**Product:** heavy-duty palletizing robot arm, floor-mounted

**Who needs it**
- We supply builders of palletizing lines for bricks, sacks and drinks. They fit the arm into their own cells.
- They want whole layers lifted in one pick, so that one arm replaces two.

**What it must do**
- Carry 470 kg at 3150 mm from its vertical axis, in layers up to 1.2 × 0.8 m that always stay level.
- Carry another 40 kg of the customer's valves on the outer arm.
- Serve stations all the way round the foot, with no dead sector.
- Make a half turn, fully loaded at full reach, within 3 s.
- Repeat a position within ±0.1 mm.
- Run in shifts, loaded for at most 35 % of each cycle and returning empty.

**What it must fit**
- Tool: ISO 9409-1-160-11-M12, with a clear passage of at least 50 mm through the flange for the gripper's lines.
- Foundation plate: eight M24 anchors in pairs 230 mm apart, each pair 485 mm from the centre, on four sides. Two 24 mm locating pins, midway between the anchors of two opposite pairs.
- Supply: 400 V three-phase, 13.5 kW. The control cabinet is a separate project.
- Transport: forklift, forks up to 160 × 50 mm. Mass at most 2.4 t.

**Environment and safety**
- Indoor halls with dust and hose-down: IP65.
- ISO 10218-1, including limits of travel that hold at rated load and full speed.

**Service**
- A fitter can find each axis's zero again on site, without a measuring frame.

**Business**
- 400 a year.
- Works cost at most €40,000 without the cabinet.

**Design reasoning**

**What 470 kg at 3150 mm asks of each joint**

I number the axes as on a six-axis arm and leave out the fourth, the forearm's roll. A1 turns the column, A2 is the shoulder, A3 the elbow, A5 the wrist's tilt, A6 the flange.

1. **Reach.** A2 lies 500 mm ahead of A1. The link arm is 1300, the forearm 1050 and the wrist 300, together 3150 mm.
2. **Shoulder load.** With the arm level and stretched, the payload gives 470 × 9.81 × 2.65 = 12.2 kNm. The arm's own 745 kg or so, at about 1.1 m, adds 8 kNm. The customer's 40 kg at 2 m adds 0.8. That makes 21 kNm.

**Keeping the layer level**

3. **A driven A5 instead of parallelogram rods.** Rods would save a motor, but they add links and pivots to seal against hose-down, and their dead centres cut into the 150° that shoulder and elbow each turn. The wrist needs only 470 × 9.81 × 0.3 = 1.4 kNm for the payload, so a small drive does it. The controller turns A5 against A2 plus A3.

**Holding 21 kNm with a 9 kNm drive**

4. **A gas-loaded counterbalance.** Without it the shoulder drive would have to more than double, and so would its share of the 13.5 kW. A cylinder between the column and a 172 mm crank on the link arm pushes oil into two diaphragm accumulators.
   - Ring area: π/4 × (76.3² − 38²) = 3438 mm². At 225 bar this pulls 77 kN.
   - With the arm level, about 217 bar on a lever of 169 mm gives 12.6 kNm.
   - A steel coil spring with so flat a force would store about 60 kJ. At 0.2 kJ/kg it would weigh 300 kg.
   - The barrel sees 81 MPa of hoop stress at its bore. Accumulators and rupture disc are rated 350 bar.

**Drives, axis by axis**

5. **One large motor for A1, A2 and A3** (48 Nm at 3000 rpm), and one reducer size for A1 and A2. A motor tailored to A3 would save little, and the cost aim favours 1,200 of one type. Cycloidal reducers serve the repeatability, and their own bearings carry the joints. Gearing is taken at 85 %.

| Axis | Needs | Has |
|---|---|---|
| A1 | about 7,700 kg m² to swing, and 1,100 of its own rotor (estimates) | 22 kNm peak: 2.5 rad/s², 84°/s in 0.6 s |
| A2 | 21.0 − 12.6 = 8.4 kNm | 48 × 230 × 0.85 = 9.4, counted as 9 |
| A3 | 6.2 payload + about 2.1 = 8.3 kNm | 9 kNm, the reducer's limit |
| A5 | 1.4 + about 0.2 = 1.6 kNm | 15 × 161 × 0.85 = 2.05 kNm, counted as 2 |
| A6 | 81 kg m² for a 1.2 × 0.8 m layer, and about 40 of its own rotor | 1 kNm: 8 rad/s² |

   A2's brake holds 150 × 230 = 34.5 kNm, so the arm stays up even if the gas is lost. One of 100 Nm would hold 23, only a tenth above the 21 kNm and too little once it's worn. The stronger one has a second friction disc, for which the large motor is 20 mm longer. If the power fails at full speed, it can load A3's reducer with about 150 × 246 = 37 kNm, four times its rating; cycloidal reducers commonly bear five times in a rare stop.
   At A1 arm and load tilt with about 27 kNm, which hangs on 18 screws M20 on a 320 mm circle: 4 × 27 / (18 × 0.32) = 19 kN each.

6. **A hollow A6.** A motor on the axis would block the gripper's lines. It stands 120 mm beside it and drives a hollow reducer through gears of 25 and 95 teeth. A sleeve keeps 60 mm free.

**Stopping a full-speed arm**

7. **Crush cups, not elastomer.** At 84°/s the swinging arm holds ½ × 7,700 × 1.47² = 8.3 kJ, and the rotor about 1.2 more. Rubber of a size that fits takes a fraction of that. Each buffer is a turned cup of soft steel that folds up once and is replaced. A long cup's 85 mm of wall, folding by 29/45 like the elbow's, takes about 190 kN × 55 mm = 10.4 kJ (estimate). That is under a tenth above those 9.5 kJ, so it isn't shown to be enough.
8. **A trailing stop on A1.** A fixed stop can't allow a full circle. A nose under the column lays a loose lever over against either of two long cups, at about 186° each way.

**Structure and its processes at 400 a year**

9. **Sand castings for the five large pieces.** Weldments would need many hours each, and permanent moulds of this size don't pay at 400.
   - Base, column and link arm are ductile iron, which bears the stops' blows. The hollow column and link arm have walls of 16 and 14 mm.
   - Forearm and wrist are aluminium A356, because each kilogram at the flange costs 26 Nm at the shoulder.
   - All have 3 mm of machining stock and drafted bosses. Where a motor stands on its joint's axis, its pilot is bored with the reducer's seat.
   - The wrist's web is solid. It weighs more than a pocketed one, but keeps the stress low where web meets drum.
10. **Smaller families.**
    - Pins, spacers, sleeve, tool flange, cups, and the cylinder's rear eye, head, gland and piston: turned.
    - The cylinder's barrel and rod: sawn and ground. Its valve blocks: milled. Its rod eye: flame-cut.
    - Notches, notch post and gauge holder: sawn from bar.
    - Drum, connector housing, brackets and covers: laser-cut sheet or plate, bent or rolled where needed.
    - Stop lever and noses: cut from thick plate.
    - Gears: hobbed and case-hardened, with hubs or bore ground.
    - Cable shelf: routed acetal.
    - Converter box: sand-cast aluminium, with a gasket cut from rubber sheet and a four-layer circuit board.
11. **Bought.** Motors, reducers, accumulators, eye bearings, seals, sockets, conduit holders and gauge cartridges.

**Cables through a full circle**

12. The A1 motor fills the middle of the column, so the 58 mm conduit lies in a reversing loop of 350 mm radius inside the drum. Its fold has a radius of 174 mm, three conduit diameters. From the converter box on the column a second length follows the link arm, then a 32 mm hose runs to the wrist. Every cable is sealed where it enters a socket or the converter box, so drum and hood needn't be tight.

**Order of assembly**

1. Stand the base on trestles; fit lever, long cups, notch post and connector panel.
2. Screw the A1 reducer and stop nose into the column, lower it on, and screw the carrier from below.
3. Bolt the base to its plate and fit the A1 motor.
4. Hang the link arm with its reducer, then the forearm with two; fit their motors.
5. Build the wrist on a bench, mount it and fit its motors.
6. Hold the welded, assembled cylinder against the column, push its pivot pin through and draw it tight with the tie rod. Then pin its rod to the crank.
7. Fit board, harness, drum and hood. Fill with oil, charge the gas, zero the axes.

**Service**
- Each axis has a cartridge whose pin drops into a hardened notch at a known angle.
- After a crash, change cup and screw, on A1 also the lever's pin, as a bent one can jam the lever; search the lugs for cracks and zero the axis. The pin is pressed into a blind hole and may hold with about 80 kN (estimate), so its head has an M16 thread to pull it by; a common M12 screw bears only about 50. Hood, rear drum half and connector tray come off first, as the pin's head doesn't pass the tray's floor. Changing it on site is to be tested.

**Check against the brief**

- 470 kg at 3150 mm, plus 40 kg: reach met. Holding torque isn't shown: by calculation only 0.6 kNm is spare at A2 and 0.7 at A3, under a tenth, on estimated masses; to be tested. Gas about 14 K colder loses 5 % of its pressure, which uses up A2's spare. So the arm has to be weighed, and the gas charge set for the coldest hall, which the buyer has yet to name.
- Level layers: met within the working envelope, which ends where A5 reaches −130° or +35°.
- All round: met, 370°.
- Half turn in 3 s: 180/84 + 0.6 = 2.7 s calculated; to be tested.
- ±0.1 mm: to be tested.
- Loaded 35 % of the cycle: to be tested. The motors are rated for 40 %, but on the empty return A2 still holds up to about 4 kNm against the counterbalance with the arm stretched, and more with it folded. Stretched, that heats the motor like a steady √(0.35 × 8.4² + 0.65 × 4²) = 5.9 kNm, all that its rating allows (9.4 × √0.4), with nothing left for accelerating. A2 needs more continuous torque, or a worked-out cycle that shows less. Life in shifts isn't worked out yet.
- Tool flange and foundation plate: met, eleven M12 and a pin hole on a 160 mm circle; eight M24 in pairs 230 mm apart, 485 mm out, with two 24 mm pins midway. Passage: met, 60 mm.
- 400 V: met. 13.5 kW: to be tested.
- Forks: met, tunnels of 188 × 62 mm. Mass: met, about 2150 kg, and still under 2.4 t if oil and harness add 70.
- IP65: to be tested.
- ISO 10218-1 travel limits: to be tested. The folded elbow's cup can fold by about 29 × 62/45 = 40 mm and needs about 28. One cup from each lot of bar is crushed in a press. A6 has no stop, only the controller's ±350°. Before release the strokes of all other cups have to be worked out too, with the motor still pushing; any that falls short needs more wall.
- Zero on site: met, all five axes.
- €40,000: not costed; prices for drives and castings must be in before release. Shared motors and reducers, sand castings, cut plate and simple cups serve it.

**Weak spots**
- The folded elbow needs about 28 mm of its cup. One of 55 mm would fold by only 29, and the estimate isn't that exact. So it has a cup of its own, 72 mm high with the same wall: 62 mm of wall instead of 45, which fold by about 40. For that the elbow stops at 150° instead of 155°. The forearm meets this cup about 7° askew, so it's to be tested that way too.
- In a crash, sharp corners at the lugs' roots yield locally, and the lever's pin may bend. The roots need fillets, which aren't in the model yet.
- The castings have thick places that are hard to feed, above all the column's boss for the counterbalance. The first ones go to ultrasound.

design.py (build123d, millimetres) builds the pieces and their assembly, and ends with product, the parts list, where each made piece names the folder of its shop programs. Part 1 of 5:

FILE: design.py
from collections import namedtuple
from functools import cache
from math import acos, atan2, copysign, cos, degrees, hypot, pi, radians, sin, sqrt, tan

from build123d import *


# ---------------------------------------------------------------- axes and pose
SHOULDER = (500, 1045)  # A2, ahead of A1 and above the floor
LINK_L, ARM_L, WRIST_L, FLANGE_DROP = 1300, 1050, 300, 258
A1, A2, A3 = -55, -120, 94
A5 = -A2 - A3

# ---------------------------------------------------------------- shop sizes
STOCK = 3  # machining stock on castings
DRAFT = 2
LEAD_IN = 1
SLIP, RUN, PRESS = 0.02, 0.04, 0.02  # on the radius: a pin's play, running play, interference
CASE_PLAY, MOTOR_PLAY, SUN_PRESS = 0.03, 0.01, 0.045  # the same for reducers (h7) and motors (j6) in their H7 pilots, and for the shrunk sun gear
CLEARANCE = {3: 3.4, 4: 4.5, 5: 5.5, 6: 6.6, 8: 9, 10: 11, 12: 13.5, 16: 17.5, 20: 22, 24: 25}
PITCH = {3: 0.5, 4: 0.7, 5: 0.8, 6: 1, 8: 1.25, 10: 1.5, 12: 1.75, 16: 2, 20: 2.5, 24: 3}
HEAD = {3: 5.5, 4: 7, 5: 8.5, 6: 10, 8: 13, 10: 16, 12: 18, 16: 24, 20: 30}  # ISO 4762
KEY = {3: 2.5, 4: 3, 5: 4, 6: 5, 8: 6, 10: 8, 12: 10, 16: 14, 20: 17}
DOWEL_L, CLINCH = {8: 20, 10: 28, 12: 28}, {4: (7.9, 2, 5.4), 5: (8.7, 2, 6.4)}  # a clinch nut's body, height and shank
SLOT_FLOAT, SLOT_DEPTH = 0.5, {8: 12, 10: 16, 12: 16}  # a dowel's room each way along its slot
UP, DOWN, NEAR, FAR, AHEAD, BACK = (0, 0, 1), (0, 0, -1), (0, -1, 0), (0, 1, 0), (1, 0, 0), (-1, 0, 0)

# A drilled hole: mouth, direction, diameter, depth at full diameter; kind is "plain", "flat", "ream" or "tap" (d is then the thread).
Bore = namedtuple("Bore", "at way d depth kind through pitch", defaults=("plain", False, None))

# ---------------------------------------------------------------- bought drives, inner sizes
# Cycloidal reducer along z, from the carrier's face: radii, (radius, count, thread) of both screw rings, and heights; ring is the O-ring in the carrier's face.
Reducer = namedtuple("Reducer", "carrier inner body flange outer case seat plate back gears hole cranks sun dowel ring")
BIG = Reducer(195, (160, 18, 20), 222, 268, (247, 24, 16), 15, (55, 87), 52, 180, (185, 210), 36, 115, 30, 12, 102)
MID = Reducer(168, (150, 24, 16), 186, 225, (205, 24, 16), 10, (87, 117), 44, 170, (175, 200), 36, 100, 30, 10, 134)
SMALL = Reducer(116, (105, 20, 10), 126, 152, (140, 20, 10), 10, (28, 48), 32, 115, (118, 138), 24, 68, 20, 8, 95)
HOLLOW = Reducer(86, (63, 12, 8), 100, 122, (112, 16, 8), 2, (2, 37), 24, 70, (72, 84), 35, 60, 43, 8, 55)
SPIGOT, PILOT = 24, 6  # how deep a case and a carrier sit in their castings
ECCENTRIC, RING_LAND, TOOLING_R = 1.5, 8, 122  # the main reducers' seats have a land for the O-ring; the fixture's holes lie outside it, dry
CRANK_ANGLE, POST_ANGLE = 60, 0  # from a carrier's dowel: it stands on a post's side, and the press's anvil reaches the rear plate between two crank gears
HOLLOW_DRAIN = (135, 18.5)  # angle and height of the A6 oil drain
RATIO = {"A1": 214, "A2": 230, "A3": 246, "A5": 161, "A6": 26.5}
# Servomotor along z, from its IEC flange; bearings are (bore, outside, width) and the key is DIN 6885 (width, height).
# A plug is its thread, its place beside the middle and its length.
Motor = namedtuple("Motor", "square corner pilot screws thread shaft shaft_l flange body length front rear key centre power")
LARGE = Motor(192, 124, 90, 107.5, 12, 38, 80, 16, 290, 398, (45, 85, 19), (35, 72, 17), (10, 8), 12, (40, 26, 80))
LIGHT = Motor(155, 95, 65, 82.5, 10, 24, 50, 12, 185, 248, (30, 62, 16), (20, 47, 14), (8, 7), 8, (28, 20, 56))
MOTOR_PILOT, SHAFT_SHOULDER, KEY_RISE, GEAR_WEB = 4, 7, 3, 10
SQUEEZED, PILOT_CORD, PILOT_GROOVE = 0.8, 1.5, (-3.2, -1.2)  # a static O-ring's groove is 0.8 cords deep
LIP_PRESS = 0.5  # a shaft seal's free lip is smaller than its shaft, on the radius
SIGNAL_PLUG, SOCKET_RISE = (23, -20, 56), 24
A1_FACE, A1_MOTOR = 400, 687  # heights of the carrier's face and the motor's flange
A2_FACE, A2_MOTOR = -25, 15  # the same, sideways from the middle plane
A3_FACE, A3_MOTOR = -222, 55
A5_FACE, A5_MOTOR = 35, 62
A6_FACE, A6_MOTOR = -240, -102  # heights from A5
A1_SEAT, A2_SEAT, A3_SEAT = A1_FACE + BIG.seat[1], A2_FACE - BIG.seat[1], A3_FACE + MID.seat[1]  # where the cases' flanges bear
A5_SEAT, A6_SEAT = A5_FACE - SMALL.seat[1], A6_FACE + HOLLOW.seat[1]
A1_NECK, A3_NECK = 673, 16  # where the way to a motor narrows: each pilot is bored right through, from its reducer's side

# ---------------------------------------------------------------- base and drum
FOOT_R, FOOT_H, PAD_REACH, PAD_W, PAD_H = 516, 128, 525, 316, 30
ANCHOR_R, ANCHOR_PITCH, ANCHOR_SEAT, ANCHOR_L = 485, 230, 27, PAD_H + 4  # the bolts are drawn down to the floor
FORK_Y, FORK_W, FORK_Z = 288, 188, (40, 102)
DRUM_R, DRUM_T, DRUM_TOP, DRUM_GAP, RIM_H = 426, 1.9, 568, 0.1, 24
DRUM_SCREWS, DRUM_SCREW_Z = (-84, 0, 84), 141
COLLAR_TOP, PEDESTAL_UNDER = 154, 360
POST_TOP, POST_R = 215, 22  # posts for the connector housing
HOUSING_POSTS = [(-385, -110), (-385, 110), (-345, -55), (-345, 55)]
DECK_PAD_TOP, DECK_PAD_R = 176, 14  # pads for the cable loop, the earth screw and the notch post
HOUSING_X, HOUSING_W, HOUSING_H, HOUSING_T, HOUSING_LIP = (-660, -331), 300, 180, 3.04, 36
HOUSING_BEND, TRAY_SIDE, HOOD_FRONT, HOOD_PLAY, HOOD_SCREWS, DRUM_WINDOW = 3, 34, -395, 0.5, (-630, -460), 22
MOTOR_SOCKET, DATA_SOCKET, EARTH_STUD = (-50, 100), (80, 110), (110, 50)  # y and height on the panel
DATA_SOCKET_HOLE, SOCKET_OPENING, SOCKET_SCREWS = 20.4, (112, 36), (130, 32)  # heavy-duty connector, size 24B
SOCKET_SHELL, SOCKET_GLANDS = 56, {"A1": -42, "A2": -19, "A3": 4, "A5": 25, "A6": 43}  # the sealed back of a socket, and where each motor's cable leaves it
RIM_SLOTS, RIM_SLOT = (-75, -45, -15, 15, 45, 75), (8, 4)  # angles; angle of one and its height
# The A1 cable loop: its lower leg is laid on the deck, and the fold, three diameters in radius, holds the upper one under the turntable.
LOOP_R, LOOP_END, LOOP_LEGS, LOOP_Z = 350, 115, 235, (196, 544)  # radius, angle of its ends, angle of both legs together, and their heights
SHELF, SHELF_R, SHELF_TOP, SHELF_T, SHELF_NOSE = (110, 228), 326, 494, 19.05, 12  # it carries the upper leg where the fold never comes
SHELF_SCREWS = (120, 153, 186, 219)
OVER_PRONG = [(396, 165, 326), (392, 154, 392), (388, 143, 412), (380, 133, 360), (366, 127, 262)]  # radius, angle and height of the cables' way to the loop

# ---------------------------------------------------------------- end stops and mastering
# A buffer is a cup of soft steel that stands on its rim. A crash folds it up, with the screw that holds it; both are then replaced.
Cup = namedtuple("Cup", "r height wall cap thread")
BUFFER, LONG_BUFFER, SMALL_BUFFER = Cup(25, 55, 2.5, 10, 6), Cup(25, 95, 3.5, 10, 6), Cup(20, 40, 2, 8, 5)
ELBOW_BUFFER = Cup(25, 72, 2.5, 10, 6)  # for the folded arm, which needs a longer stroke
BUFFER_EDGE, BUFFER_TAP, BUFFER_SEAT = 1.5, 15, 4  # the cap's chamfer, the depth of its screw's thread, and the margin of a seat round the rim
# A1's trailing stop: a nose on the column lays a lever on the base over against either buffer, at 186 degrees.
LEVER_X, LEVER_Z, LEVER_L, LEVER_W, LEVER_SWING = -272, 230, 250, 56, 26.5
LEVER_BUFFER, BUFFER_LEAN = (176, 23), 7.5  # where a cap's edge meets the lever, along and across it; the cap lies flat on it at half stroke
LEVER_T, LEVER_PIN, LEVER_BOSS = 38.1, (24, 40), (58, 72)  # diameter and depth of the pin; length and width of its boss
PRONG, PRONG_BEAM = [(150, 252), (325, 248), (372, 230)], (80, 560, 110)  # heights and outer face of a buffer's prong; width, length and underside of the beam under both
LEVER_PRESS = 0.03  # the pin's interference, on the radius
Nose = namedtuple("Nose", "reducer angle reach root tip thick")  # a toothed plate under four case screws; root and tip are half widths
A1_NOSE, A3_NOSE = Nose(BIG, 0, 315, 40, 32, LEVER_T), Nose(MID, 135, 305, 45, 20, 25.4)
NOSE_BEVEL, NOSE_CORNER = (10, 30), 6.5  # height and angle of the bevel with which A1's nose bears on the leaning lever; the radius of its corners
A3_OVERRUN, A3_BUFFER, A3_LUG = 3, (282, -148), (90, -121)  # angle past the stretched arm; radius and y of the buffer; length and top of its lug
# Each cartridge's pin drops into a notch on the other link, with the axis at its mastering angle.
MASTERING = {"A1": 0, "A2": -90, "A3": 120, "A5": 10, "A6": 0}
NOTCH, NOTCH_PROUD, NOTCH_GAP = (9, 10, 2), 2, 1  # diameter, length and depth of the V
GAUGE_REACH, LONG_REACH, SHORT_REACH = 76, 102, 19  # from a cartridge's seat to its nose
A1_GAUGE, NOTCH_POST, POST_STUD = (410, -105), 22.225, (12, 40)  # radius and angle; the post's flats
GAUGE_HOLDER, GAUGE_HOLDER_EARS, GAUGE_HOLDER_X, A6_GAUGE_Z = (19.05, 64, 22), 5, -122, -249  # its square section, length and boss

# ---------------------------------------------------------------- column
PLATE_R, PLATE_Z, PLATE_T = 442, 574, 22
RING_R, RING_Y, RING_HOLE, RING_LIP = 287, (-98, 160), 191, 273
PIVOT, PIVOT_FACE, PIVOT_FAR, PIVOT_BORE = (-395, 846), -305, 243, (30, 88)
COLUMN_WALL = 16
# Side outline of the tower (x, z), and its near and far faces at five heights for each x.
TOWER = [(-300, 556), (-440, 558), (-508, 590), (-530, 660), (-522, 760), (-500, 860), (-462, 918), (-400, 936), (-300, 954), (-150, 1002), (0, 1074),
         (150, 1170), (300, 1244), (440, 1272), (600, 1236), (700, 1140), (730, 1020), (712, 905), (645, 818), (510, 712), (400, 635), (310, 574), (200, 556), (0, 556)]
TOWER_LEVELS = (530, 640, 760, 950, 1400)
TOWER_FACES = [(-600, (-170, -168, -165, -160, -150), (246, 244, 242, 238, 228)),
               (-440, (-174, -171, -168, -160, -148), (246, 243, 240, 236, 226)),
               (-280, (-215, -182, -168, -156, -142), (240, 222, 212, 205, 194)),
               (-120, (-370, -232, -178, -152, -138), (190, 160, 150, 146, 138)),
               (40, (-390, -238, -168, -140, -126), (160, 138, 132, 129, 123)),
               (200, (-300, -180, -122, -102, -94), (140, 122, 116, 113, 108)),
               (360, (-170, -116, -92, -87, -83), (120, 112, 108, 106, 102)),
               (520, (-106, -92, -86, -84, -80), (110, 106, 104, 102, 98)),
               (680, (-92, -87, -85, -83, -79), (107, 105, 103, 101, 97)),
               (840, (-90, -86, -84, -82, -78), (106, 104, 102, 100, 96))]
RIB_T, RIB_EDGE = 18, (203, -0.06)  # the ribs end at y = 203 over A1, and lower toward the front
RIBS = [[(470, 1268), (358, 1242), (227, 1186), (9, 1056), (-218, 960), (-390, 916)],
        [(296, 990), (213, 958), (67, 890), (-158, 802), (-380, 768)],
        [(446, 846), (339, 803), (233, 762), (-42, 690), (-320, 668)],
        [(590, 812), (496, 732), (367, 648), (290, 600)]]
RIB_STUBS, TAIL_PAD = (98, 195, 255), [(-420, 920, 4), (-330, 936, 4), (-333, 960, 6), (-423, 946, 6)]  # angles of the ribs' ends on the ring's face
WINDOWS = [[(180, 915, 14), (180, 768, 14), (316, 820, 14), (240, 930, 14)], [(180, 716, 12), (180, 674, 12), (335, 662, 12), (444, 730, 12), (345, 778, 12)]]
WELL = (-156, 114, 108)  # opening over the A1 motor: rear, front, half width
RISER_HOLE, BOX_HOLE = ((-345, 0), 46), ((-322, 662), 34)  # cable ways
BOX = [(-470, 752, 14), (-492, 664, 14), (-458, 608, 14), (-272, 608, 14), (-272, 706, 14), (-326, 752, 14)]
BOX_FACE, BOX_DEPTH, BOX_WALL, BOX_LEAN, BOX_PILLAR, BOX_MIDDLE = -198, 78, 5, 3, 7, (-382, 680)
BOX_SCREWS = [(-459, 741), (-451, 619), (-283, 619), (-332, 741)]
GASKET_T, GASKET_OPENING = 2, [(-444, 746), (-450, 731), (-469, 729), (-485, 665), (-465, 631), (-444, 629), (-436, 614), (-298, 614), (-291, 628), (-278, 633), (-278, 703), (-315, 734), (-338, 731), (-347, 746)]
GROMMET_L, BOX_CROSSING = 20, {"A3": (0, -13), "A5": (-14.5, 1), "A6": (14.5, 1), "earth": (0, 1.5)}  # places of the cables that cross the box unbroken
GROMMET_HOLES = BOX_CROSSING | {"data": (-17, 17), "A1 resolver": (0, 20), "A2 resolver": (17, 17)}
INSERT_HOLES = BOX_CROSSING | {"arm resolvers": (0, 16)}
BOARD, BOARD_SIZE, BOARD_T, BOARD_HOLES, BOARD_LIFT = (-414, 680), (96, 88), 1.6, (86, 78), 10
FRONT_STOP = ((814, 1062), -130, 90)  # the seat of an A2 buffer: (x, z), y, and the way into its lug
FRONT_TOE = 960  # the height at which that lug runs out on the ring, behind the buffer
REAR_STOP, REAR_LUG = ((182, 1109), -153, 92), 84  # square to the hub's lug at half stroke, and the length of its own lug
PIVOT_SHELF = (-300, 777, 18, -130)  # its front, underside and thickness, and the thick wall over it
A1_FILLER = (0, 238.5, 637.5), (0, *[-sqrt(0.5)] * 2)  # mouth and way of the oil filler, which slants past the ribs
CLAMP_PAD, CLAMP_PLATE_T = (30, -395, 600), 6.35

# ---------------------------------------------------------------- link arm (x along it, z to the rear)
HUB_R, HEAD_R, POCKET_R, POCKET_FLOOR = 282, 194, 171, -258
HUB_BEVEL = 9  # the hub's rim falls away beyond the A2 case, clear of the tower's cast wall
CRANK, CRANK_R, CRANK_FACE, CRANK_FLOOR = (-38, 168), 90, -460, -276
LINK_PARTING, LINK_WALL = -262, 14
FORK, SPACER_SEAT = (-418, -322), (34, -324)  # gap between the crank's cheeks; radius and y of the spacer's milled seat
# Side outline (x, z); from the arch to the waist the front wall leans in, so it has a second line for the outer face.
LINK_REAR = [(1150, 182), (980, 167), (800, 161), (650, 166), (480, 184), (300, 211), (150, 236), (40, 252)]
LINK_ARCH = [(-64, 80), (-22, 57), (14, 10), (40, -60)]
LINK_NOSE = [(42, -140), (14, -205), (2, -240), (18, -264), (60, -268), (120, -262), (200, -246), (300, -217), (480, -183), (650, -165)]
LINK_NOSE_OUTER = [(54, -120), (52, -160), (52, -188), (66, -208), (92, -214), (140, -208), (210, -195), (305, -177), (480, -155), (650, -148)]
LINK_FRONT = [(800, -159), (980, -165), (1150, -181)]
# Outer and inner face: x, a half width, then for each face its y in the middle and at that half width.
LINK_FACES = [(-200, 260, (-480, -458), (-215, -225)), (50, 260, (-476, -448), (-205, -225)), (300, 210, (-462, -430), (-190, -225)), (550, 170, (-452, -424), (-180, -226)),
              (800, 155, (-446, -420), (-178, -226)), (1050, 170, (-422, -398), (-182, -224)), (1300, 190, (-362, -346), (-205, -222)), (1550, 190, (-302, -294), (-212, -222))]
LINK_PADS, LINK_PAD, PAD_HOLES = [(203, -457), (992, -435)], (66, 136), (-15, 15)  # x and y of a sunk and a raised pad
SCOOP = ((225, -466), (985, -432), 74, 10)  # the long groove: its ends (x, y), radius and depth
LINK_HOLE = (536, 22)
HUB_CLAMP, HUB_CLAMP_TURN = (-16, -38, -306), -28  # x, z and y of the conduit's seat, and its slant
HUB_LUG = [(268, 208, 3), (330, 208, 4), (330, 221.5, 4), (268, 220.5, 3)]  # radius, angle and rounding of its corners: each flank meets a buffer of A2
A3_STOP, A3_STOP_LEAN = ((939, 42), -78, 131), 10  # the seat of the buffer for the folded arm: (x, z), y, and the way into its post; it leans as the forearm's belly does
STOP_POST = (-26, 76, -50)  # its ends, from that seat, and its top
ELBOW_BLOCK = ((1002, -97), (56, 50), -136)  # the block beside it: middle, size and top
GUSSET_TOE, GUSSET_L, GUSSET_RISE = (420, -194), 150, 32  # x and y where a gusset runs out; it passes clear of the column's front stop

# ---------------------------------------------------------------- forearm (x along it, z up)
ROOT_R, TIP_R, RECESS_R, COLLAR_Y = 236, 160, 137, 145
ARM_PARTING, ARM_WALL, ARM_LEAN = -48, 14, 0.3  # toward the tip the top leans in on the near side
ARM_TOP = [(850, 160), (640, 166), (420, 182), (220, 210)]
ARM_BELLY = [(200, -172), (370, -116), (550, -98), (730, -111), (890, -141)]
ARM_FACES = [(-300, 0, 230, (-100, -98), (122, 92)), (-150, 0, 230, (-100, -98), (134, 102)), (0, 0, 230, (-102, -100), (140, 108)), (280, 25, 170, (-116, -100), (122, 88)), (550, 35, 140, (-146, -114), (66, 40)),
             (780, 20, 140, (-172, -132), (14, 2)), (980, 0, 160, (-190, -134), (-16, -18)), (1130, 0, 160, (-174, -122), (-18, -19)), (1280, 0, 160, (-112, -98), (-18, -19))]
ARM_BOSSES = [(562, 104, -144), (534, 20, -151), (860, 62, -182), (852, -32, -182)]  # x, z and y of the face
CLIP_BOSSES = [(494, 40, -147), (893, -8, -190)]
TIP_RECESS = ((1030, -18), (88, 62), -152)  # centre, half axes, floor
TIP_PLUGS, TIP_PLUG_Y = [(1152, 14), (1052, -110)], -140
ARM_LUGS = [(-62, 252), (321, 202), (1216, -8), (126, -219)]  # eyes for lifting and for the gauge cartridges
ARM_LUG_Y = (-78, -22)
ARM_HOLE = ((800, -14), 30)
COVER = [(234, 150, 10), (240, 56, 40), (274, -12, 22), (328, -12, 8), (344, 130, 8)]
COVER_FACE, COVER_T, COVER_HOLE = -121, 4.76, ((298, 38), 24)
ARM_EARTH, EARTH_SEAT = [(257, 79), (286, 74)], 12  # the earth screws bear on bare metal, through the cover; the radius of such a seat
COVER_SCREWS, BRACKET_AT, BRACKET_PITCH, BRACKET_SLANT = [(328, 108), (312, 4)], (254, 108), 32, -20
BRACKET_T, BRACKET_Z, BRACKET_X, BRACKET_FOOT, BRACKET_BEND = 6.35, 28, (-52, 46), -13, 6.35  # from its first screw
ELBOW_CLAMP, ELBOW_CLAMP_TURN, COLUMN_CLAMP = (-16, -214), 30, (30, -460)
A5_STOPS, A5_STOP_Y = [((-182, 63), 232), ((-175, -79), 132)], 40  # the seats of the wrist's buffers, from the tip's axis, and the way into their rib
STOP_RIB, STOP_RIB_TOP = (-222, -166, -8), A5_STOP_Y + SMALL_BUFFER.r + 2  # its back, front and middle; its top
STOP_WALL, BELLY_PAD = (226, -34), ((300, -135), 18, (170, 56), 10)  # the wall is thicker under the rib (radius, y), and where A3's buffer meets the belly (place, slope, size, y)

# ---------------------------------------------------------------- wrist (from A5)
WRIST_R, WRIST_HUB_R, WRIST_HUB_Y, WRIST_POCKET_R = 133, 135, 118, 118
WRIST_NEAR, WRIST_PARTING, WRIST_TOP = 27, 50, -108
WEB_BLEND, POD_BLEND = 10, 6  # radii with which the solid web and the motor's pod run into the drum
WRIST_SIDE = [(-112, -20), (-96, 60), (-30, 116), (60, 104), (128, 40), (176, -50), (225, -116), (284, -134), (296, -172), (230, -194), (130, -192), (30, -176), (-66, -108)]
WRIST_LUGS = [[(-46, -120, 4), (-56, -208, 8), (-8, -200, 20), (50, -150, 4)], [(110, 46, 4), (188, 54, 5), (190, 8, 10), (140, -30, 4)]]
WRIST_PAD = ((272, -154), (108, 82))  # the flat on the drum's near side
WRIST_RIB = (142, 40, (-198, -116))  # reach, width and ends of the rib on the drum's nose
HOSE_PLATE, HOSE_PLATE_T = [(186, -52, 14), (186, -96, 14), (220, -130, 20), (220, -178, 10), (252, -178, 10), (252, -108, 20), (222, -52, 14)], 6.35
HOSE_PLATE_SCREWS, HOSE_PLATE_CLIP = [(236, -128), (236, -163)], (208, -102)
# Axis 6: spur stage, bearings 61815 (the upper one stands over the oil, and is sealed), shaft seal 65 x 85 and the sleeve of the 60 mm passage
MODULE, PINION_TEETH, WHEEL_TEETH, BACKLASH = 2, 25, 95, 0.12
A6_OFFSET = MODULE * (PINION_TEETH + WHEEL_TEETH) / 2
WHEEL_Z, WHEEL_HUB, WHEEL_BORE = (-152, -132), (-180, -118), 33.5
THIN_BEARING, SLEEVE_SEAL = (75, 95, 10), (65, 85, 8)
GEAR_ROOF, WHEEL_JOURNAL = WHEEL_HUB[1] - THIN_BEARING[2], THIN_BEARING[0] + PRESS
PINION_Z, PINION_HUB = (-156, -130, A6_MOTOR - SHAFT_SHOULDER), 21
BEARING_FLOOR = WHEEL_HUB[1] + 0.4  # the upper bearing floats
LEVEL_ANGLE, LEVEL_RISE = 200, 9  # the oil level plug, over the centre gear's underside so that the teeth dip
SLEEVE_R, PASSAGE_R, SLEEVE_Z, SLEEVE_CONE = 31.5, 30, (-250, -102), (1.8, 6)  # the radius is that of its pressed end; the cone leads the seal's lip on
TOOL_R, TOOL_HOLES, TOOL_RECESS, TOOL_SPIGOT = 100, 80, (50, 8), 20  # ISO 9409-1-160-11-M12

# ---------------------------------------------------------------- counterbalance (u along it from the pivot)
CYLINDER_Y = -370
EYE_R, EYE_W, EYE_FLAT, EYE_BEARING = 85, 110, 64, (60, 95, 46)  # both eyes have this bearing
BARREL_R, BARREL_WALL, BORE_R, BARREL_SPIGOT, BARREL_END, BREATHER_U, STRAP_U = 50.8, 12.7, 38.15, 50.5, 450, 76, 255
HEAD_U, HEAD_OUT, HEAD_BORE, HEAD_FLAT = (420, 530), 65, 39, 56
PORT_U, PORT_D, MANIFOLD, MANIFOLD_SCREWS = 496, 10, (60, 64, 108), (40, 44)
GLAND_T, GLAND_SPIGOT, GLAND_NOSE = 16, 22, (36, 20)
GLAND_SCREWS = (52, (45, 75, 105, 135, 225, 255, 285, 315))  # radius and angles; they pass the blocks' screws
ROD_R, ROD_FLATS, PISTON_U, PISTON_L, PISTON_NOSE, PISTON_SOCKET = 19, (34, 20), 98, 80, (30, 14), 24  # the spanner's flats: width across and length
ROD_EYE_R, ROD_EYE_W, ROD_EYE_SHANK, ROD_SOCKET = 64, 50, 104, 8
EYE_BORE, ROD_EYE_BORE = EYE_BEARING[1] - PRESS, EYE_BEARING[1] - 2 * PRESS
VESSEL_R, VESSEL_L, VESSEL_OFFSET, VESSEL_NECK = 84, 268, 138, 16
GAUGE_Z, VALVE_Z = 104, (78, 112)
PIN_HEAD, CRANK_CAP, CRANK_CAP_SCREWS, PIVOT_CAP, TIE_DISC = 40, (58, 7.94), (49, 20), 50, (42, 7.94)
CRANK_NIP, PIN_PLAY = 0.2, 0.005  # the cap stands off the crank, so that its screws clamp the bearing's inner ring on the ground pin
# A groove is where it starts, its width and its depth from the sliding face. Only guide rings and lips touch the bore and the rod.
LAND_GAP, BONDED_SEAL = 0.25, 1.5
PISTON_GUIDES, PISTON_CUP, SOCKET_GROOVE = [(z, 9.7, 1.5) for z in (20, 54)], (36, 10.5, 6.35), (68, 3.3, 2.05)  # guide strip 9.5 x 1.5; U-cup 3 x 2 1/2 x 3/8
GLAND_GUIDES, GLAND_CUP, GLAND_WIPER, GLAND_GROOVE = [(z, 9.7, 1.5) for z in (-18, 14)], (-3, 11, 5), (28, 5, 4), (-13.5, 5, 2.9)  # U-cup 38 x 48 x 10; wiper 38 x 46
GLAND_RING, SOCKET_RING = (72.2, 3.5), (37, 2.5)  # the two static O-rings

# ---------------------------------------------------------------- harness
CONDUIT_D, HOSE_D = 58, 32
CABLE_D = {"A1": 17, "A2": 17, "A3": 17, "A5": 12, "A6": 12, "earth": 6, "data": 9, "A1 resolver": 8, "A2 resolver": 8, "arm resolvers": 14}
CONDUIT_LAY = {"A1": (10.5, 0), "A2": (10.5, 120), "A3": (10.5, 240), "A5": (17.5, 60), "A6": (17.5, 180), "data": (18.5, 285), "earth": (19, 320)}  # radius and angle in the conduit
TOOTHED_T, LUG_T, LUG_BARREL = 0.8, 1, (8.5, 16)  # a toothed washer, pressed flat; an earth lead's lug, and the place and height of its barrel
HOLDER_H, HOLDER_SCREWS, HOLDER_BASE = 38, 52, (40, 126, 12)
CLIP_REACH, CLIP_T = 30, 1.5
GLAND_THREAD, INSERT_R = 63, 25.5  # M63 x 1.5, and its bore


# ================================================================ drawing aids
def polar(r, angle, centre=(0, 0)):
    return centre[0] + r * cos(radians(angle)), centre[1] + r * sin(radians(angle))


def turned_about(point, angle, centre=(0, 0)):
    """A point given from a centre, turned about it."""
    return polar(hypot(*point[:2]), angle + degrees(atan2(point[1], point[0])), centre)


def circle(r, count, centre=(0, 0), first=None):
    """Points evenly round a circle; the first lies half a pitch from +x."""
    first = 180 / count if first is None else first
    return [polar(r, first + 360 * k / count, centre) for k in range(count)]


def sweep_of(centre, r, start, end, steps):
    return [polar(r, start + (end - start) * k / steps, centre) for k in range(steps + 1)]


def side(y):
    """A sketch plane for (x, z) at y; it extrudes toward -y."""
    return Plane((0, y, 0), (1, 0, 0), NEAR)


def rounded(points):
    """A face from corners (u, v) or (u, v, radius)."""
    edges, ends = [], []
    for before, corner, after in zip(points[-1:] + points[:-1], points, points[1:] + points[:1]):
        p = Vector(*corner[:2])
        a, b = (Vector(*before[:2]) - p).normalized(), (Vector(*after[:2]) - p).normalized()
        half, r = radians(a.get_angle(b)) / 2, corner[2] if len(corner) > 2 else 0
        ends.append((p + a * (r / tan(half)), p + b * (r / tan(half))))
        if r:
            edges.append(Edge.make_three_point_arc(ends[-1][0], p + (a + b).normalized() * (r / sin(half) - r), ends[-1][1]))
    edges += [Edge.make_line(a[1], b[0]) for a, b in zip(ends, ends[1:] + ends[:1]) if (a[1] - b[0]).length > 1e-6]
    return Face(Wire(edges))


def section(profile):
    """The sketch of a turned piece, from corners (radius, z)."""
    return Plane.XZ * rounded(profile)


def spun(profile, centre=(0, 0)):
    """A profile of (radius, z) turned about an upright axis."""
    return Pos(*centre) * Solid.revolve(section(profile), 360, Axis.Z)


def spun_y(profile, centre=(0, 0)):
    """A profile of (radius, y) turned about a level axis through (x, z)."""
    return Pos(centre[0], 0, centre[1]) * Rot(-90, 0, 0) * spun(profile)


def disc(r, start, end, inside=0):
    return [(inside, start), (r, start), (r, end), (inside, end)]


def boss(r, root, top, edge=0):
    """Profile of a drafted boss that is r at its top."""
    return [(0, root), (r + abs(top - root) * tan(radians(DRAFT)), root), (r, top, edge), (0, top)]


def seat(r, mouth, floor, over=10):
    """Profile of a bored seat with its lead-in, open beyond its mouth."""
    s = 1 if mouth > floor else -1
    return [(0, floor), (r, floor), (r, mouth - s * LEAD_IN), (r + LEAD_IN, mouth), (r + LEAD_IN, mouth + s * over), (0, mouth + s * over)]


def oblong(w, h, r, centre=(0, 0)):
    return [(centre[0] + i * w / 2, centre[1] + j * h / 2, r) for i, j in ((-1, -1), (1, -1), (1, 1), (-1, 1))]


def pad(corners, root, top, plane=side, draft=DRAFT):
    """A drafted pad: its corners hold at the top, and it widens toward the root."""
    face = plane(top) * rounded(corners)
    way = plane(root).origin - plane(top).origin
    if not draft:
        return Solid.extrude(face, way)
    wide = plane(root) * rounded([(*p, c[2] if len(c) > 2 else 0) for p, c in zip(moved_in(corners, -way.length * tan(radians(draft))), corners)])
    return Solid.make_loft([face.outer_wire(), wide.outer_wire()], True)


def level(z):
    return Plane.XY.offset(z)


def moved_in(points, by):
    """The corners of an outline, each moved inward."""
    flat = [Vector(*p[:2]) for p in points]
    turn = 1 if sum(a.cross(b).Z for a, b in zip(flat, flat[1:] + flat[:1])) > 0 else -1
    out = []
    for k, p in enumerate(flat):
        a, b = (p - flat[k - 1]).normalized(), (flat[(k + 1) % len(flat)] - p).normalized()
        q = p + Vector(0, 0, turn).cross(a + b) * (by / (1 + a.dot(b)))
        out.append((q.X, q.Y))
    return out


def flowing(levels, wall=0):
    """A prism along y through smooth closed outlines; levels are (y, points)."""
    run, loops, outline = [0], [], levels[1][1]
    for a, b in zip(outline, outline[1:] + outline[:1]):
        run.append(run[-1] + hypot(b[0] - a[0], b[1] - a[1]))
    knots = [*run[:-2:3], run[-1]]
    spans = [[a + (b - a) * k / 6 for k in range(7)] for a, b in zip(knots, knots[1:])]
    for y, points in levels:
        loop = Edge.make_spline([(x, y, z) for x, z in moved_in(points, wall)], periodic=True, parameters=run).geom_adaptor()
        loops.append([Edge.make_spline([Vector(loop.Value(u)) for u in span], [Vector(loop.DN(u, 1)) for u in (span[0], span[-1])], parameters=span, scale=False) for span in spans])
    return walled(loops)


def walled(loops):
    """A solid with straight walls from each loop of edges to the next."""
    walls = [Face.make_surface_from_curves(a, b) for low, high in zip(loops, loops[1:]) for a, b in zip(low, high)]
    return Solid(Shell([*walls, Face(Wire(loops[0])), Face(Wire(loops[-1]))])).fix()


def between(sections, wall=0):
    """What lies between a near and a far face; a section is x and the (y, z) points of each face."""
    wires = []
    for x, near, far in sections:
        near, far = [(x, y + wall, z) for y, z in near], [(x, y - wall, z) for y, z in far]
        run = [p[2] - near[0][2] for p in near]
        wires.append(Wire([Edge.make_spline(near, parameters=run), Edge.make_line(near[-1], far[-1]), Edge.make_spline(far, parameters=run), Edge.make_line(far[0], near[0])]))
    return Solid.make_loft(wires)


def crowned(face, middle, half):
    """Points of a parabolic crown: face is its y at the middle and at the half width."""
    return [(face[0] + (face[1] - face[0]) * f * f, middle + f * half) for f in (-1.3, 0, 1.3)]


def softened(solid, near, far):
    """Rounds the edges that run round a link's near and far face."""
    for radius, way in ((near, -1), (far, 1)):
        face = max(solid.faces(), key=lambda f: way * f.normal_at().Y * f.area)
        solid = solid.fillet(radius, face.edges())
    return solid


def cutters(bores):
    """The room that drills, reamers and taps take; a tapped hole is drilled four pitches deeper."""
    out = []
    for b in bores:
        r, profile = b.d / 2, [(0, -0.5), (b.d / 2, -0.5), (b.d / 2, b.depth)]
        if b.kind in ("tap", "ream") and not b.through:
            r, deeper = (tap_drill(b) / 2, 4 * (b.pitch or PITCH[b.d])) if b.kind == "tap" else (r - 0.15, 0.5)
            profile += [(r, b.depth), (r, b.depth + deeper)]
        profile.append((0, profile[-1][1] + (0 if b.through or b.kind == "flat" else 0.6 * r)))
        out.append(Plane(b.at, z_dir=b.way).location * spun(profile))
    return out


def tap_drill(b):
    return round(b.d - (b.pitch or PITCH[b.d]) + 0.01, 1)


def at_y(point, y):
    return point[0], y, point[1]


def plug_bore(at, way, depth):
    """M10 x 1 for a gauge cartridge or an oil plug: DIN 908 on a milled face, DIN 906 (taper) on a cast one."""
    return Bore(at, way, 10, depth, "tap", True, 1)


def drain_bores(at, way, depth):
    """M16 x 1.5 for a DIN 906 taper plug, and the way on to the oil."""
    return [Bore(at, way, 16, 18, "tap", False, 1.5), Bore(at, way, 14, depth)]


def notch_bore(at, way):
    return Bore(at, way, NOTCH[0], NOTCH[1] - NOTCH_PROUD, "ream")


def earth_bore(at, way):
    return Bore(at, way, 6, 11, "tap")


def buffer_bore(cup, at, way):
    return Bore(at, way, cup.thread, BUFFER_TAP, "tap")


def stop_lug(at, angle, start, end, cup=BUFFER):
    """Corners of a lug that runs the given way from a buffer's seat."""
    return [(*turned_about(p, angle, at), 3) for p in oblong(end - start, 2 * (cup.r + BUFFER_SEAT), 0, ((start + end) / 2, 0))]


def ring_of(screws, centre=(0, 0)):
    return circle(screws[0], screws[1], centre)


def dowel_of(reducer, centre=(0, 0)):
    """The dowel that clocks a carrier stands between two of its screws."""
    return polar(reducer.inner[0], 0, centre)


def case_dowel_of(reducer):
    """The main reducers' cases have one too, opposite the stop's nose."""
    return polar(reducer.outer[0], 180)


def dowel_slot(reducer, at, face, way, depth=None):
    """Corners, mouth and floor of the slot for a reducer's dowel. It points at the axis, so that the pilot alone centres the reducer."""
    r = reducer.dowel / 2 + SLIP
    return oblong(2 * (r + SLOT_FLOAT), 2 * r, r, at), face, face + way * (depth or SLOT_DEPTH[reducer.dowel])


def motor_screws(motor, centre=(0, 0), turn=0):
    return circle(motor.screws, 4, centre, 45 + turn)


def carrier_recess(reducer, face, way, dish=5):
    """Profile of the cast recess in which a carrier's seat is milled; way points to the reducer."""
    r, inner = reducer.carrier - STOCK, reducer.inner[0] - reducer.inner[2] - 2
    low, high = face - way * dish, face + way * STOCK
    land = [(reducer.ring + s * (RING_LAND + more), z) for s, more, z in ((-1, 5, low), (-1, 0, high), (1, 0, high), (1, 5, low))] * (reducer is BIG)
    return [(0, low), *land, (inner - 5, low), (inner, high), (r, high), (r + 0.5, face + way * (PILOT + 1)), (0, face + way * (PILOT + 1))]


def case_mouth(reducer, face, way):
    """Profile of the cast mouth of an oil chamber, as far as the end of the case's seat; way points inward."""
    return [(0, face - way * 30), (reducer.body - STOCK, face - way * 30), (reducer.body - STOCK, face + way * SPIGOT), (reducer.body + 4, face + way * (SPIGOT + 6))]


def case_seat(reducer, face, way, outside):
    """Profile of what the mill takes for a case: the face and the bore with its lead-in."""
    r = reducer.body
    return [(0, face - way * 8), (outside, face - way * 8), (outside, face), (r + LEAD_IN, face), (r, face + way * LEAD_IN), (r, face + way * (SPIGOT + 5)), (0, face + way * (SPIGOT + 5))]


# ================================================================ base
ANCHORS = [polar(hypot(ANCHOR_R, ANCHOR_PITCH / 2), 90 * k + s * degrees(atan2(ANCHOR_PITCH / 2, ANCHOR_R))) for k in range(4) for s in (-1, 1)]
LOCATORS = [(0, -ANCHOR_R), (0, ANCHOR_R)]
LOOP_POSTS = [polar(LOOP_R + s * HOLDER_SCREWS, LOOP_END) for s in (-1, 1)]
BASE_EARTH, NOTCH_POST_AT = polar(400, 132), polar(A1_GAUGE[0], A1_GAUGE[1] + MASTERING["A1"])
DECK_PADS = [*LOOP_POSTS, BASE_EARTH, NOTCH_POST_AT]
BASE_TOOLING = circle(TOOLING_R, 4)
BASE_SLOT = dowel_slot(BIG, dowel_of(BIG), A1_FACE, -1)
LEVER_SEAT = Plane((LEVER_X, 0, LEVER_Z), NEAR, BACK).location
LEVER_BUFFERS = [LEVER_SEAT * Rot(0, 0, s * LEVER_SWING) * Pos(-s * LEVER_W / 2, *LEVER_BUFFER) * Rot(0, 0, s * BUFFER_LEAN)
                 * Plane((-s * LONG_BUFFER.height, LONG_BUFFER.r - BUFFER_EDGE, 0), z_dir=(s, 0, 0)).location for s in (1, -1)]

DRAIN_ANGLE, DRAIN_Z, DRAIN_R = 20, 382, (220, 78)  # the A1 oil drain, behind the drum's front half
DRAIN = (*polar(DRAIN_R[0], DRAIN_ANGLE), DRAIN_Z), (*polar(-1, DRAIN_ANGLE), 0)
SEAT_W = 17  # half the width of the milled track under a ring of M20 heads


def prong(way):
    """It carries a buffer of the trailing stop; its inner face lies square to the buffer."""
    seat, loops = LEVER_BUFFERS[0].position, []
    for z, outer in PRONG:
        inner, draft = abs(seat.Y) + (z - seat.Z) * tan(radians(LEVER_SWING + BUFFER_LEAN)), (PRONG[-1][0] - z) * tan(radians(DRAFT / 2))
        corners = oblong(2 * (LONG_BUFFER.r + BUFFER_SEAT + draft), outer - inner, 4, (seat.X, way * (outer + inner) / 2))
        loops.append((level(z) * rounded(corners)).outer_wire())
    return Solid.make_loft(loops, True)


@cache
def base_skin():
    """The foot with its four bolt pads, the deck, and the pedestal of the A1 reducer with the seats of the trailing stop."""
    with BuildPart() as skin:
        add(spun([(0, -STOCK), (FOOT_R, -STOCK), (FOOT_R - 1, 24, 14), (DRUM_R + 11, FOOT_H + STOCK, 3), (DRUM_R + STOCK + 1, FOOT_H + STOCK), (DRUM_R + STOCK, COLLAR_TOP),
                  (256, 176, 50), (214, A1_FACE + PILOT, 4), (0, A1_FACE + PILOT)]))
        add([Rot(0, 0, 90 * k) * pad(oblong(90, PAD_W, 14, (PAD_REACH - 46, 0)), -STOCK, PAD_H + STOCK, level) for k in range(4)])
        add([Rot(0, 0, 90 * k) * pad(oblong(180, PAD_W - 14, 34, (535, 0)), FOOT_H + 20, PAD_H + STOCK, level, 3) for k in range(4)], mode=Mode.SUBTRACT)
        add([spun(boss(POST_R, 150, POST_TOP + STOCK), p) for p in HOUSING_POSTS])
        add([spun(boss(DECK_PAD_R, 150, DECK_PAD_TOP + STOCK), p) for p in DECK_PADS])
        add([prong(way) for way in (-1, 1)])
        add(pad(oblong(*LEVER_BOSS, 8, (LEVER_X + 2 + LEVER_BOSS[0] / 2, 0)), 160, LEVER_Z + LEVER_BOSS[1] / 2, level, DRAFT / 2))
        add(spun(carrier_recess(BIG, A1_FACE, 1)), mode=Mode.SUBTRACT)
    return skin.part


def fork_tunnel(y, wall=0):
    return pad(oblong(FORK_W + 2 * wall, FORK_Z[1] - FORK_Z[0] + 2 * wall, 16 + wall, (y, sum(FORK_Z) / 2)), -FOOT_R, FOOT_R, Plane.YZ.offset, 0)


@cache
def base_room():
    """The hollow under the deck."""
    ceiling = PEDESTAL_UNDER - STOCK
    with BuildPart() as room:
        add(spun([(0, -60), (468, -60), (470, 30, 10), (406, 130, 14), (238, 152, 60), (196, ceiling, 8), (138, ceiling), (128, ceiling + 12), (0, ceiling + 12)]))
        add([Rot(0, 0, 90 * k) * pad(oblong(200, PAD_W + 30, 30, (521, 0)), -70, 170, level, 0) for k in range(4)], mode=Mode.SUBTRACT)
        add([fork_tunnel(y, 14) for y in (-FORK_Y, FORK_Y)], mode=Mode.SUBTRACT)
        add(pad(oblong(*PRONG_BEAM[:2], 20, (LEVER_BUFFERS[0].position.X, 0)), 170, PRONG_BEAM[2], level, 0), mode=Mode.SUBTRACT)
    return room.part


@cache
def base_casting():
    with BuildPart() as casting:
        add(base_skin())
        add([base_room(), fork_tunnel(-FORK_Y), fork_tunnel(FORK_Y)], mode=Mode.SUBTRACT)
    return casting.part


def base_bores():
    return [*[Bore((*p, PAD_H), DOWN, CLEARANCE[24], PAD_H, through=True) for p in ANCHORS],
            *[Bore((*p, PAD_H), DOWN, 24, PAD_H, "ream", True) for p in LOCATORS],
            *[Bore((*p, A1_FACE), DOWN, CLEARANCE[20], A1_FACE - PEDESTAL_UNDER, through=True) for p in ring_of(BIG.inner)],
            *[Bore((*p, PEDESTAL_UNDER + 9), UP, CLEARANCE[6], 27, through=True) for p in BASE_TOOLING],
            *drain_bores(*DRAIN, DRAIN_R[0] - DRAIN_R[1] + 4), Bore((*polar(DRAIN_R[1], DRAIN_ANGLE), A1_FACE), DOWN, 12, A1_FACE - DRAIN_Z),
            *[Bore((*p, POST_TOP), DOWN, 8, 18, "tap") for p in HOUSING_POSTS],
            *[Bore((*p, DECK_PAD_TOP), DOWN, 6, 16, "tap") for p in LOOP_POSTS],
            earth_bore((*BASE_EARTH, DECK_PAD_TOP), DOWN), Bore((*NOTCH_POST_AT, DECK_PAD_TOP), DOWN, POST_STUD[0], POST_STUD[1] / 2 + 3, "tap"),
            Bore((LEVER_X, 0, LEVER_Z), AHEAD, *LEVER_PIN, "ream"),
            *[buffer_bore(LONG_BUFFER, tuple(seat.position), tuple(-Plane(seat).z_dir)) for seat in LEVER_BUFFERS],
            *[Bore((*polar(DRUM_R, a + half), DRUM_SCREW_Z), (*polar(-1, a + half), 0), 6, 11, "tap") for a in DRUM_SCREWS for half in (0, 180)]]


def base_spot_faces():
    return [Bore((*p, PEDESTAL_UNDER - STOCK), UP, 2 * SEAT_W - 1, STOCK, "flat") for p in ring_of(BIG.inner)]


def make_base():
    with BuildPart() as base:
        add(base_casting())
        add(spun(disc(FOOT_R + 60, -10, 0)), mode=Mode.SUBTRACT)
        add([spun(disc(ANCHOR_SEAT, PAD_H, PAD_H + 10), p) for p in ANCHORS + LOCATORS], mode=Mode.SUBTRACT)
        add(spun(disc(DRUM_R + 15, FOOT_H, COLLAR_TOP + 5, DRUM_R)), mode=Mode.SUBTRACT)
        add([spun(disc(POST_R + 3, POST_TOP, POST_TOP + 10), p) for p in HOUSING_POSTS], mode=Mode.SUBTRACT)
        add([spun(disc(DECK_PAD_R + 3, DECK_PAD_TOP, DECK_PAD_TOP + 10), p) for p in DECK_PADS], mode=Mode.SUBTRACT)
        add([spun(seat(BIG.carrier, A1_FACE + PILOT, A1_FACE)), pad(*BASE_SLOT, level, 0)], mode=Mode.SUBTRACT)
        add(cutters(base_spot_faces() + base_bores()), mode=Mode.SUBTRACT)
    return base.part


# ================================================================ column
COLUMN_TOOLING = [polar(TOOLING_R, 90 * k + 13 * step, SHOULDER) for k in range(4) for step in range(-2, 3)]  # beside the motor's seat
PLATE_HOLES = [polar(*A1_GAUGE), *[polar(422, a) for a in (-57, 40, 100, 125, -135)]]  # the first takes the gauge cartridge
COLUMN_EARTH = (*polar(380, 142), PLATE_Z + 1)  # on a spot face under the turntable
COLUMN_SLOTS = dowel_slot(BIG, case_dowel_of(BIG), A1_SEAT, 1), dowel_slot(BIG, dowel_of(BIG, SHOULDER), A2_FACE, 1)
CLAMP_PAD_SCREWS = [(CLAMP_PAD[0] + x, CLAMP_PAD[1]) for x in (36, 68)]
BOX_MILLED = [(*p, 26) for p in moved_in(BOX, -4)]
BOARD_POSTS = [p[:2] for p in oblong(*BOARD_HOLES, 0, BOARD)]
PIVOT_FLOOR = PIVOT_FACE + PIVOT_BORE[1] + STOCK  # the cored hole runs on past the bore
RING_BOSSES, RING_BOSS_R = [(45, -52), (63, -60)], RING_R + 14  # angle and y of the A2 gauge cartridge and of a plug, and their faces


def tower(wall=0):
    levels = [(-420, moved_in(TOWER, 14)), (0, TOWER), (270, moved_in(TOWER, 9))]
    faces = [(x, list(zip(near, TOWER_LEVELS)), list(zip(far, TOWER_LEVELS))) for x, near, far in TOWER_FACES]
    body = (flowing(levels, wall) & between(faces, wall)).solid()
    return (body if wall else softened(body, 20, 8)).split(level(PLATE_Z + 10 + wall))


def rib(line):
    """A curved rib on the far side of the tower."""
    spine, loops = Edge.make_spline(line), []
    for drop, half in ((100, RIB_T / 2 + 2), (0, RIB_T / 2 - 1)):
        lift = lambda p: Vector(p.X, RIB_EDGE[0] + RIB_EDGE[1] * p.X - drop, p.Y)
        rows = [[lift(spine @ (k / 8) + Vector(0, 0, s * half).cross(spine % (k / 8))) for k in range(9)[::s]] for s in (1, -1)]
        noses = [Edge.make_three_point_arc(a[-1], lift(spine @ t + (spine % t) * (2 * t - 1) * half), b[0]) for a, b, t in ((*rows, 1), (*rows[::-1], 0))]
        loops.append([Edge.make_spline(rows[0], parameters=list(range(9))), noses[0], Edge.make_spline(rows[1], parameters=list(range(9))), noses[1]])
    solid = walled(loops)
    return solid.fillet(5, solid.faces().sort_by(Axis.Y)[-1].edges())


def turntable():
    """The plate over the drum, with the housing of the A1 reducer and the seat of its motor."""
    top = PLATE_Z + PLATE_T
    dome = spun([(0, A1_SEAT - STOCK), (BIG.flange, A1_SEAT - STOCK), (BIG.flange + 2, 537, 4), (248, 548, 10), (250, PLATE_Z, 12), (PLATE_R, PLATE_Z, 3), (PLATE_R, top, 8),
                 (254, top, 14), (240, 644, 26), (120, 650, 10), (118, 676, 6), (0, 676)])
    return dome + pad(motor_pad(2), 645, A1_MOTOR + STOCK, level)


def motor_pad(margin, centre=(0, 0)):
    return oblong(LARGE.square + 2 * margin, LARGE.square + 2 * margin, 28, centre)


def ring_boss(angle, y, profile):
    return Plane(at_y(polar(RING_R, angle, SHOULDER), y), z_dir=at_y(polar(1, angle), 0)).location * spun(profile)


@cache
def column_skin():
    near, far = RING_Y
    (front, front_y, _), (rear, rear_y, slant) = FRONT_STOP, REAR_STOP
    with BuildPart() as skin:
        add(tower())
        add(turntable())
        add(spun_y([(0, near), (RING_R, near, 3), (RING_R, -26, 200), (246, far, 7), (229, far, 5), (224, far - 22, 8), (0, far - 14)], SHOULDER))
        add([rib(line) for line in RIBS])
        add([pad([(*turned_about(p, a, SHOULDER), 4) for p in oblong(30, RIB_T - 4, 0, (RING_HOLE + 29, 0))], far - 26, far - 3, draft=4) for a in RIB_STUBS])
        add(pad(TAIL_PAD, 0, -140))
        add([spun_y(boss(66, -130, PIVOT_FACE - STOCK, 3), PIVOT), spun_y(boss(42, 220, PIVOT_FAR + STOCK), PIVOT)])
        add(pad(BOX, -160, BOX_FACE - STOCK))
        add(pad([(766, FRONT_TOE, 3), (774, FRONT_TOE, 3), (front[0] - 2, front[1], 12), (front[0] + 32, front[1], 6), (front[0] + 26, front[1] + 36, 20), (745, 1210, 6), (730, 1170, 3)], near + 60, near + 2, draft=0))
        add(pad([(front[0] - 28, front[1], 3), (front[0] + 30, front[1], 4), (front[0] + 24, front[1] + 36, 14), (front[0] - 32, front[1] + 70, 6)], near + 10, front_y - 28, draft=0))
        add(pad(stop_lug(rear, slant, 0, REAR_LUG, LONG_BUFFER), -80, rear_y - 28, draft=0))
        add(pad(oblong(70, 36, 10, (CLAMP_PAD[0] + 52, CLAMP_PAD[1])), PLATE_Z + 10, CLAMP_PAD[2], level))
        add([ring_boss(*b, boss(17, -12, RING_BOSS_R - RING_R, 2)) for b in RING_BOSSES])
    return skin.part


@cache
def column_room():
    """The hollow of the tower and the ring, with its windows and cable ways."""
    far, (end, under, thick, wall) = RING_Y[1], PIVOT_SHELF
    with BuildPart() as room:
        add(tower(COLUMN_WALL))
        add(spun_y([(0, -30), (266, -30), (234, far - 40, 12), (RING_HOLE, far - 36), (RING_HOLE, far + 60), (0, far + 60)], SHOULDER))
        add([pad(window, 80, 150, draft=0) for window in WINDOWS])
        add(pad(oblong(WELL[1] - WELL[0], 2 * WELL[2], 22, ((WELL[0] + WELL[1]) / 2, 0)), 900, 1200, level, 0))
        add(spun_y([(0, -140), (305, -140), (305, -8), (215, -8, 10), (186, A2_MOTOR + STOCK, 4), (0, A2_MOTOR + STOCK)], SHOULDER), mode=Mode.SUBTRACT)
        add(turntable() & spun(disc(262, PLATE_Z + 1, A1_MOTOR + 9)), mode=Mode.SUBTRACT)
        # the shelf and the tower's roof take the counterbalance's pull across to the far wall
        add([pad(oblong(300, high, 6, (end - 150, under + high / 2)), -200, y, draft=0) for high, y in ((thick, 260), (200, wall))], mode=Mode.SUBTRACT)
        add(spun_y(disc(44, 200, 260), PIVOT), mode=Mode.SUBTRACT)
        add(spun_y([(0, -120), (48, -120), (46, PIVOT_FACE + PIVOT_BORE[1] + 22, 12), (0, PIVOT_FACE + PIVOT_BORE[1] + 22)], PIVOT))
        add(spun(disc(RISER_HOLE[1], PLATE_Z - 30, PLATE_Z + 50), RISER_HOLE[0]))
        add(spun_y(disc(BOX_HOLE[1], BOX_FACE - 30, -130), BOX_HOLE[0]))
    return room.part


def column_chambers():
    """The oil chamber of A1, the recess of the A2 reducer and the cored holes."""
    pilot, rim = LARGE.pilot - STOCK, A2_FACE - PILOT
    return [spun(case_mouth(BIG, A1_SEAT, 1) + [(226, 584, 20), (208, 624, 20), (pilot + 6, 628, 8), (pilot + 6, A1_NECK), (pilot, A1_NECK + 6), (pilot, A1_MOTOR + 9), (0, A1_MOTOR + 9)]),
            spun_y([(0, -130), (RING_LIP + 2, -130), (RING_LIP, rim, 8), (0, rim)], SHOULDER), spun_y(carrier_recess(BIG, A2_FACE, -1, 2), SHOULDER), spun_y(disc(pilot, rim, A2_MOTOR + 9), SHOULDER),
            spun_y(disc(PIVOT_BORE[0] - STOCK, PIVOT_FACE - 9, PIVOT_FLOOR), PIVOT)]


@cache
def column_casting():
    with BuildPart() as casting:
        add(column_skin())
        add([column_room(), *column_chambers()], mode=Mode.SUBTRACT)
    return casting.part


def column_bores():
    return [*[Bore((*p, A1_SEAT), UP, 16, 34, "tap") for p in ring_of(BIG.outer)],
            earth_bore(COLUMN_EARTH, UP),
            *[Bore((*p, A1_MOTOR), DOWN, 12, 23, "tap") for p in motor_screws(LARGE)],
            *[Bore(at_y(p, A2_FACE), FAR, CLEARANCE[20], A2_MOTOR - A2_FACE, through=True) for p in ring_of(BIG.inner, SHOULDER)],
            *[Bore(at_y(p, A2_MOTOR), NEAR, 12, 22, "tap") for p in motor_screws(LARGE, SHOULDER)],
            *[Bore(at_y(p, A2_MOTOR + STOCK), NEAR, CLEARANCE[6], 42, through=True) for p in COLUMN_TOOLING],
            *[plug_bore((*p, PLATE_Z + PLATE_T), DOWN, PLATE_T) for p in PLATE_HOLES],
            *[Bore((*polar(LOOP_R + s * HOLDER_SCREWS, LOOP_END), PLATE_Z), UP, 6, 12, "tap") for s in (-1, 1)],
            *[Bore((*p, CLAMP_PAD[2]), DOWN, 8, 14, "tap") for p in CLAMP_PAD_SCREWS],
            Bore(at_y(PIVOT, PIVOT_FLOOR), FAR, CLEARANCE[16], 20, through=True), Bore(at_y(PIVOT, PIVOT_FAR), NEAR, CLEARANCE[16], 44, through=True),
            *[Bore(at_y(p, BOX_FACE), FAR, 5, 14, "tap") for p in BOX_SCREWS],
            *[Bore(at_y(p, BOX_FACE), FAR, 3, 8, "tap") for p in BOARD_POSTS],
            *[buffer_bore(cup, at_y(p, y), at_y(polar(1, a), 0)) for cup, (p, y, a) in ((BUFFER, FRONT_STOP), (LONG_BUFFER, REAR_STOP))], plug_bore(*A1_FILLER, 40),
            *[Bore(at_y(polar(RING_BOSS_R, a, SHOULDER), y), at_y(polar(-1, a), 0), 10, depth, "tap", through, 1) for (a, y), depth, through in zip(RING_BOSSES, (29, 12), (True, False))]]


def make_column():
    with BuildPart() as column:
        add(column_casting())
        add([spun(case_seat(BIG, A1_SEAT, 1, BIG.flange + 5)), spun(disc(EARTH_SEAT, PLATE_Z - 1, COLUMN_EARTH[2]), COLUMN_EARTH[:2])], mode=Mode.SUBTRACT)
        add([pad(motor_pad(4), A1_MOTOR, A1_MOTOR + 8, level, 0), spun(seat(LARGE.pilot, A1_MOTOR, A1_NECK))], mode=Mode.SUBTRACT)
        add(spun_y(seat(BIG.carrier, A2_FACE - PILOT, A2_FACE), SHOULDER), mode=Mode.SUBTRACT)
        add(spun_y(disc(BIG.inner[0] + SEAT_W, A2_MOTOR, A2_MOTOR + 8, BIG.inner[0] - SEAT_W), SHOULDER), mode=Mode.SUBTRACT)
        add([pad(motor_pad(3, SHOULDER), A2_MOTOR, A2_MOTOR + 8, draft=0), spun_y(seat(LARGE.pilot, A2_MOTOR, A2_FACE - 1), SHOULDER)], mode=Mode.SUBTRACT)
        add([spun_y(disc(70, PIVOT_FACE - 8, PIVOT_FACE), PIVOT), spun_y(seat(PIVOT_BORE[0], PIVOT_FACE, PIVOT_FACE + PIVOT_BORE[1]), PIVOT)], mode=Mode.SUBTRACT)
        add(spun_y(disc(46, PIVOT_FAR, PIVOT_FAR + 8), PIVOT), mode=Mode.SUBTRACT)
        add(pad(BOX_MILLED, BOX_FACE, BOX_FACE - 8, draft=0), mode=Mode.SUBTRACT)
        add([pad(*COLUMN_SLOTS[0], level, 0), pad(*COLUMN_SLOTS[1], draft=0), *cutters(column_bores())], mode=Mode.SUBTRACT)
    return column.part


# ================================================================ link arm
ELBOW = (LINK_L, 0)
ELBOW_PLUGS, ELBOW_DISH = [polar(108, a, ELBOW) for a in (180, 225)], -250
HUB_CLAMP_SCREWS = [turned_about((0, s * HOLDER_SCREWS), HUB_CLAMP_TURN, HUB_CLAMP[:2]) for s in (-1, 1)]
HUB_PLUGS, HUB_FACE = [(-100, -14), (-72, 50)], -296  # filler and level
HUB_DRAIN = (-HUB_R + 1, -222, 0), AHEAD  # lowest in the chamber when the arm stands upright
LINK_EARTH = (-14, HUB_FACE + 1, -122)  # on a spot face
A3_NOTCH = at_y(turned_about(ARM_LUGS[3], -MASTERING["A3"], ELBOW), ARM_LUG_Y[1] - LONG_REACH - NOTCH_GAP - NOTCH_PROUD)
LINK_SLOTS = dowel_slot(BIG, case_dowel_of(BIG), A2_SEAT, -1), dowel_slot(MID, dowel_of(MID, ELBOW), A3_FACE, -1)
CAP_SCREWS = circle(CRANK_CAP_SCREWS[0], 3, CRANK, -30)
POST_MIDDLE = polar(STOP_POST[1] / 2, A3_STOP[2], A3_STOP[0])


def hub_seat():
    return [(*turned_about(p, HUB_CLAMP_TURN, HUB_CLAMP[:2]), 10) for p in oblong(HOLDER_BASE[0] + 6, HOLDER_BASE[1] + 6, 0)]
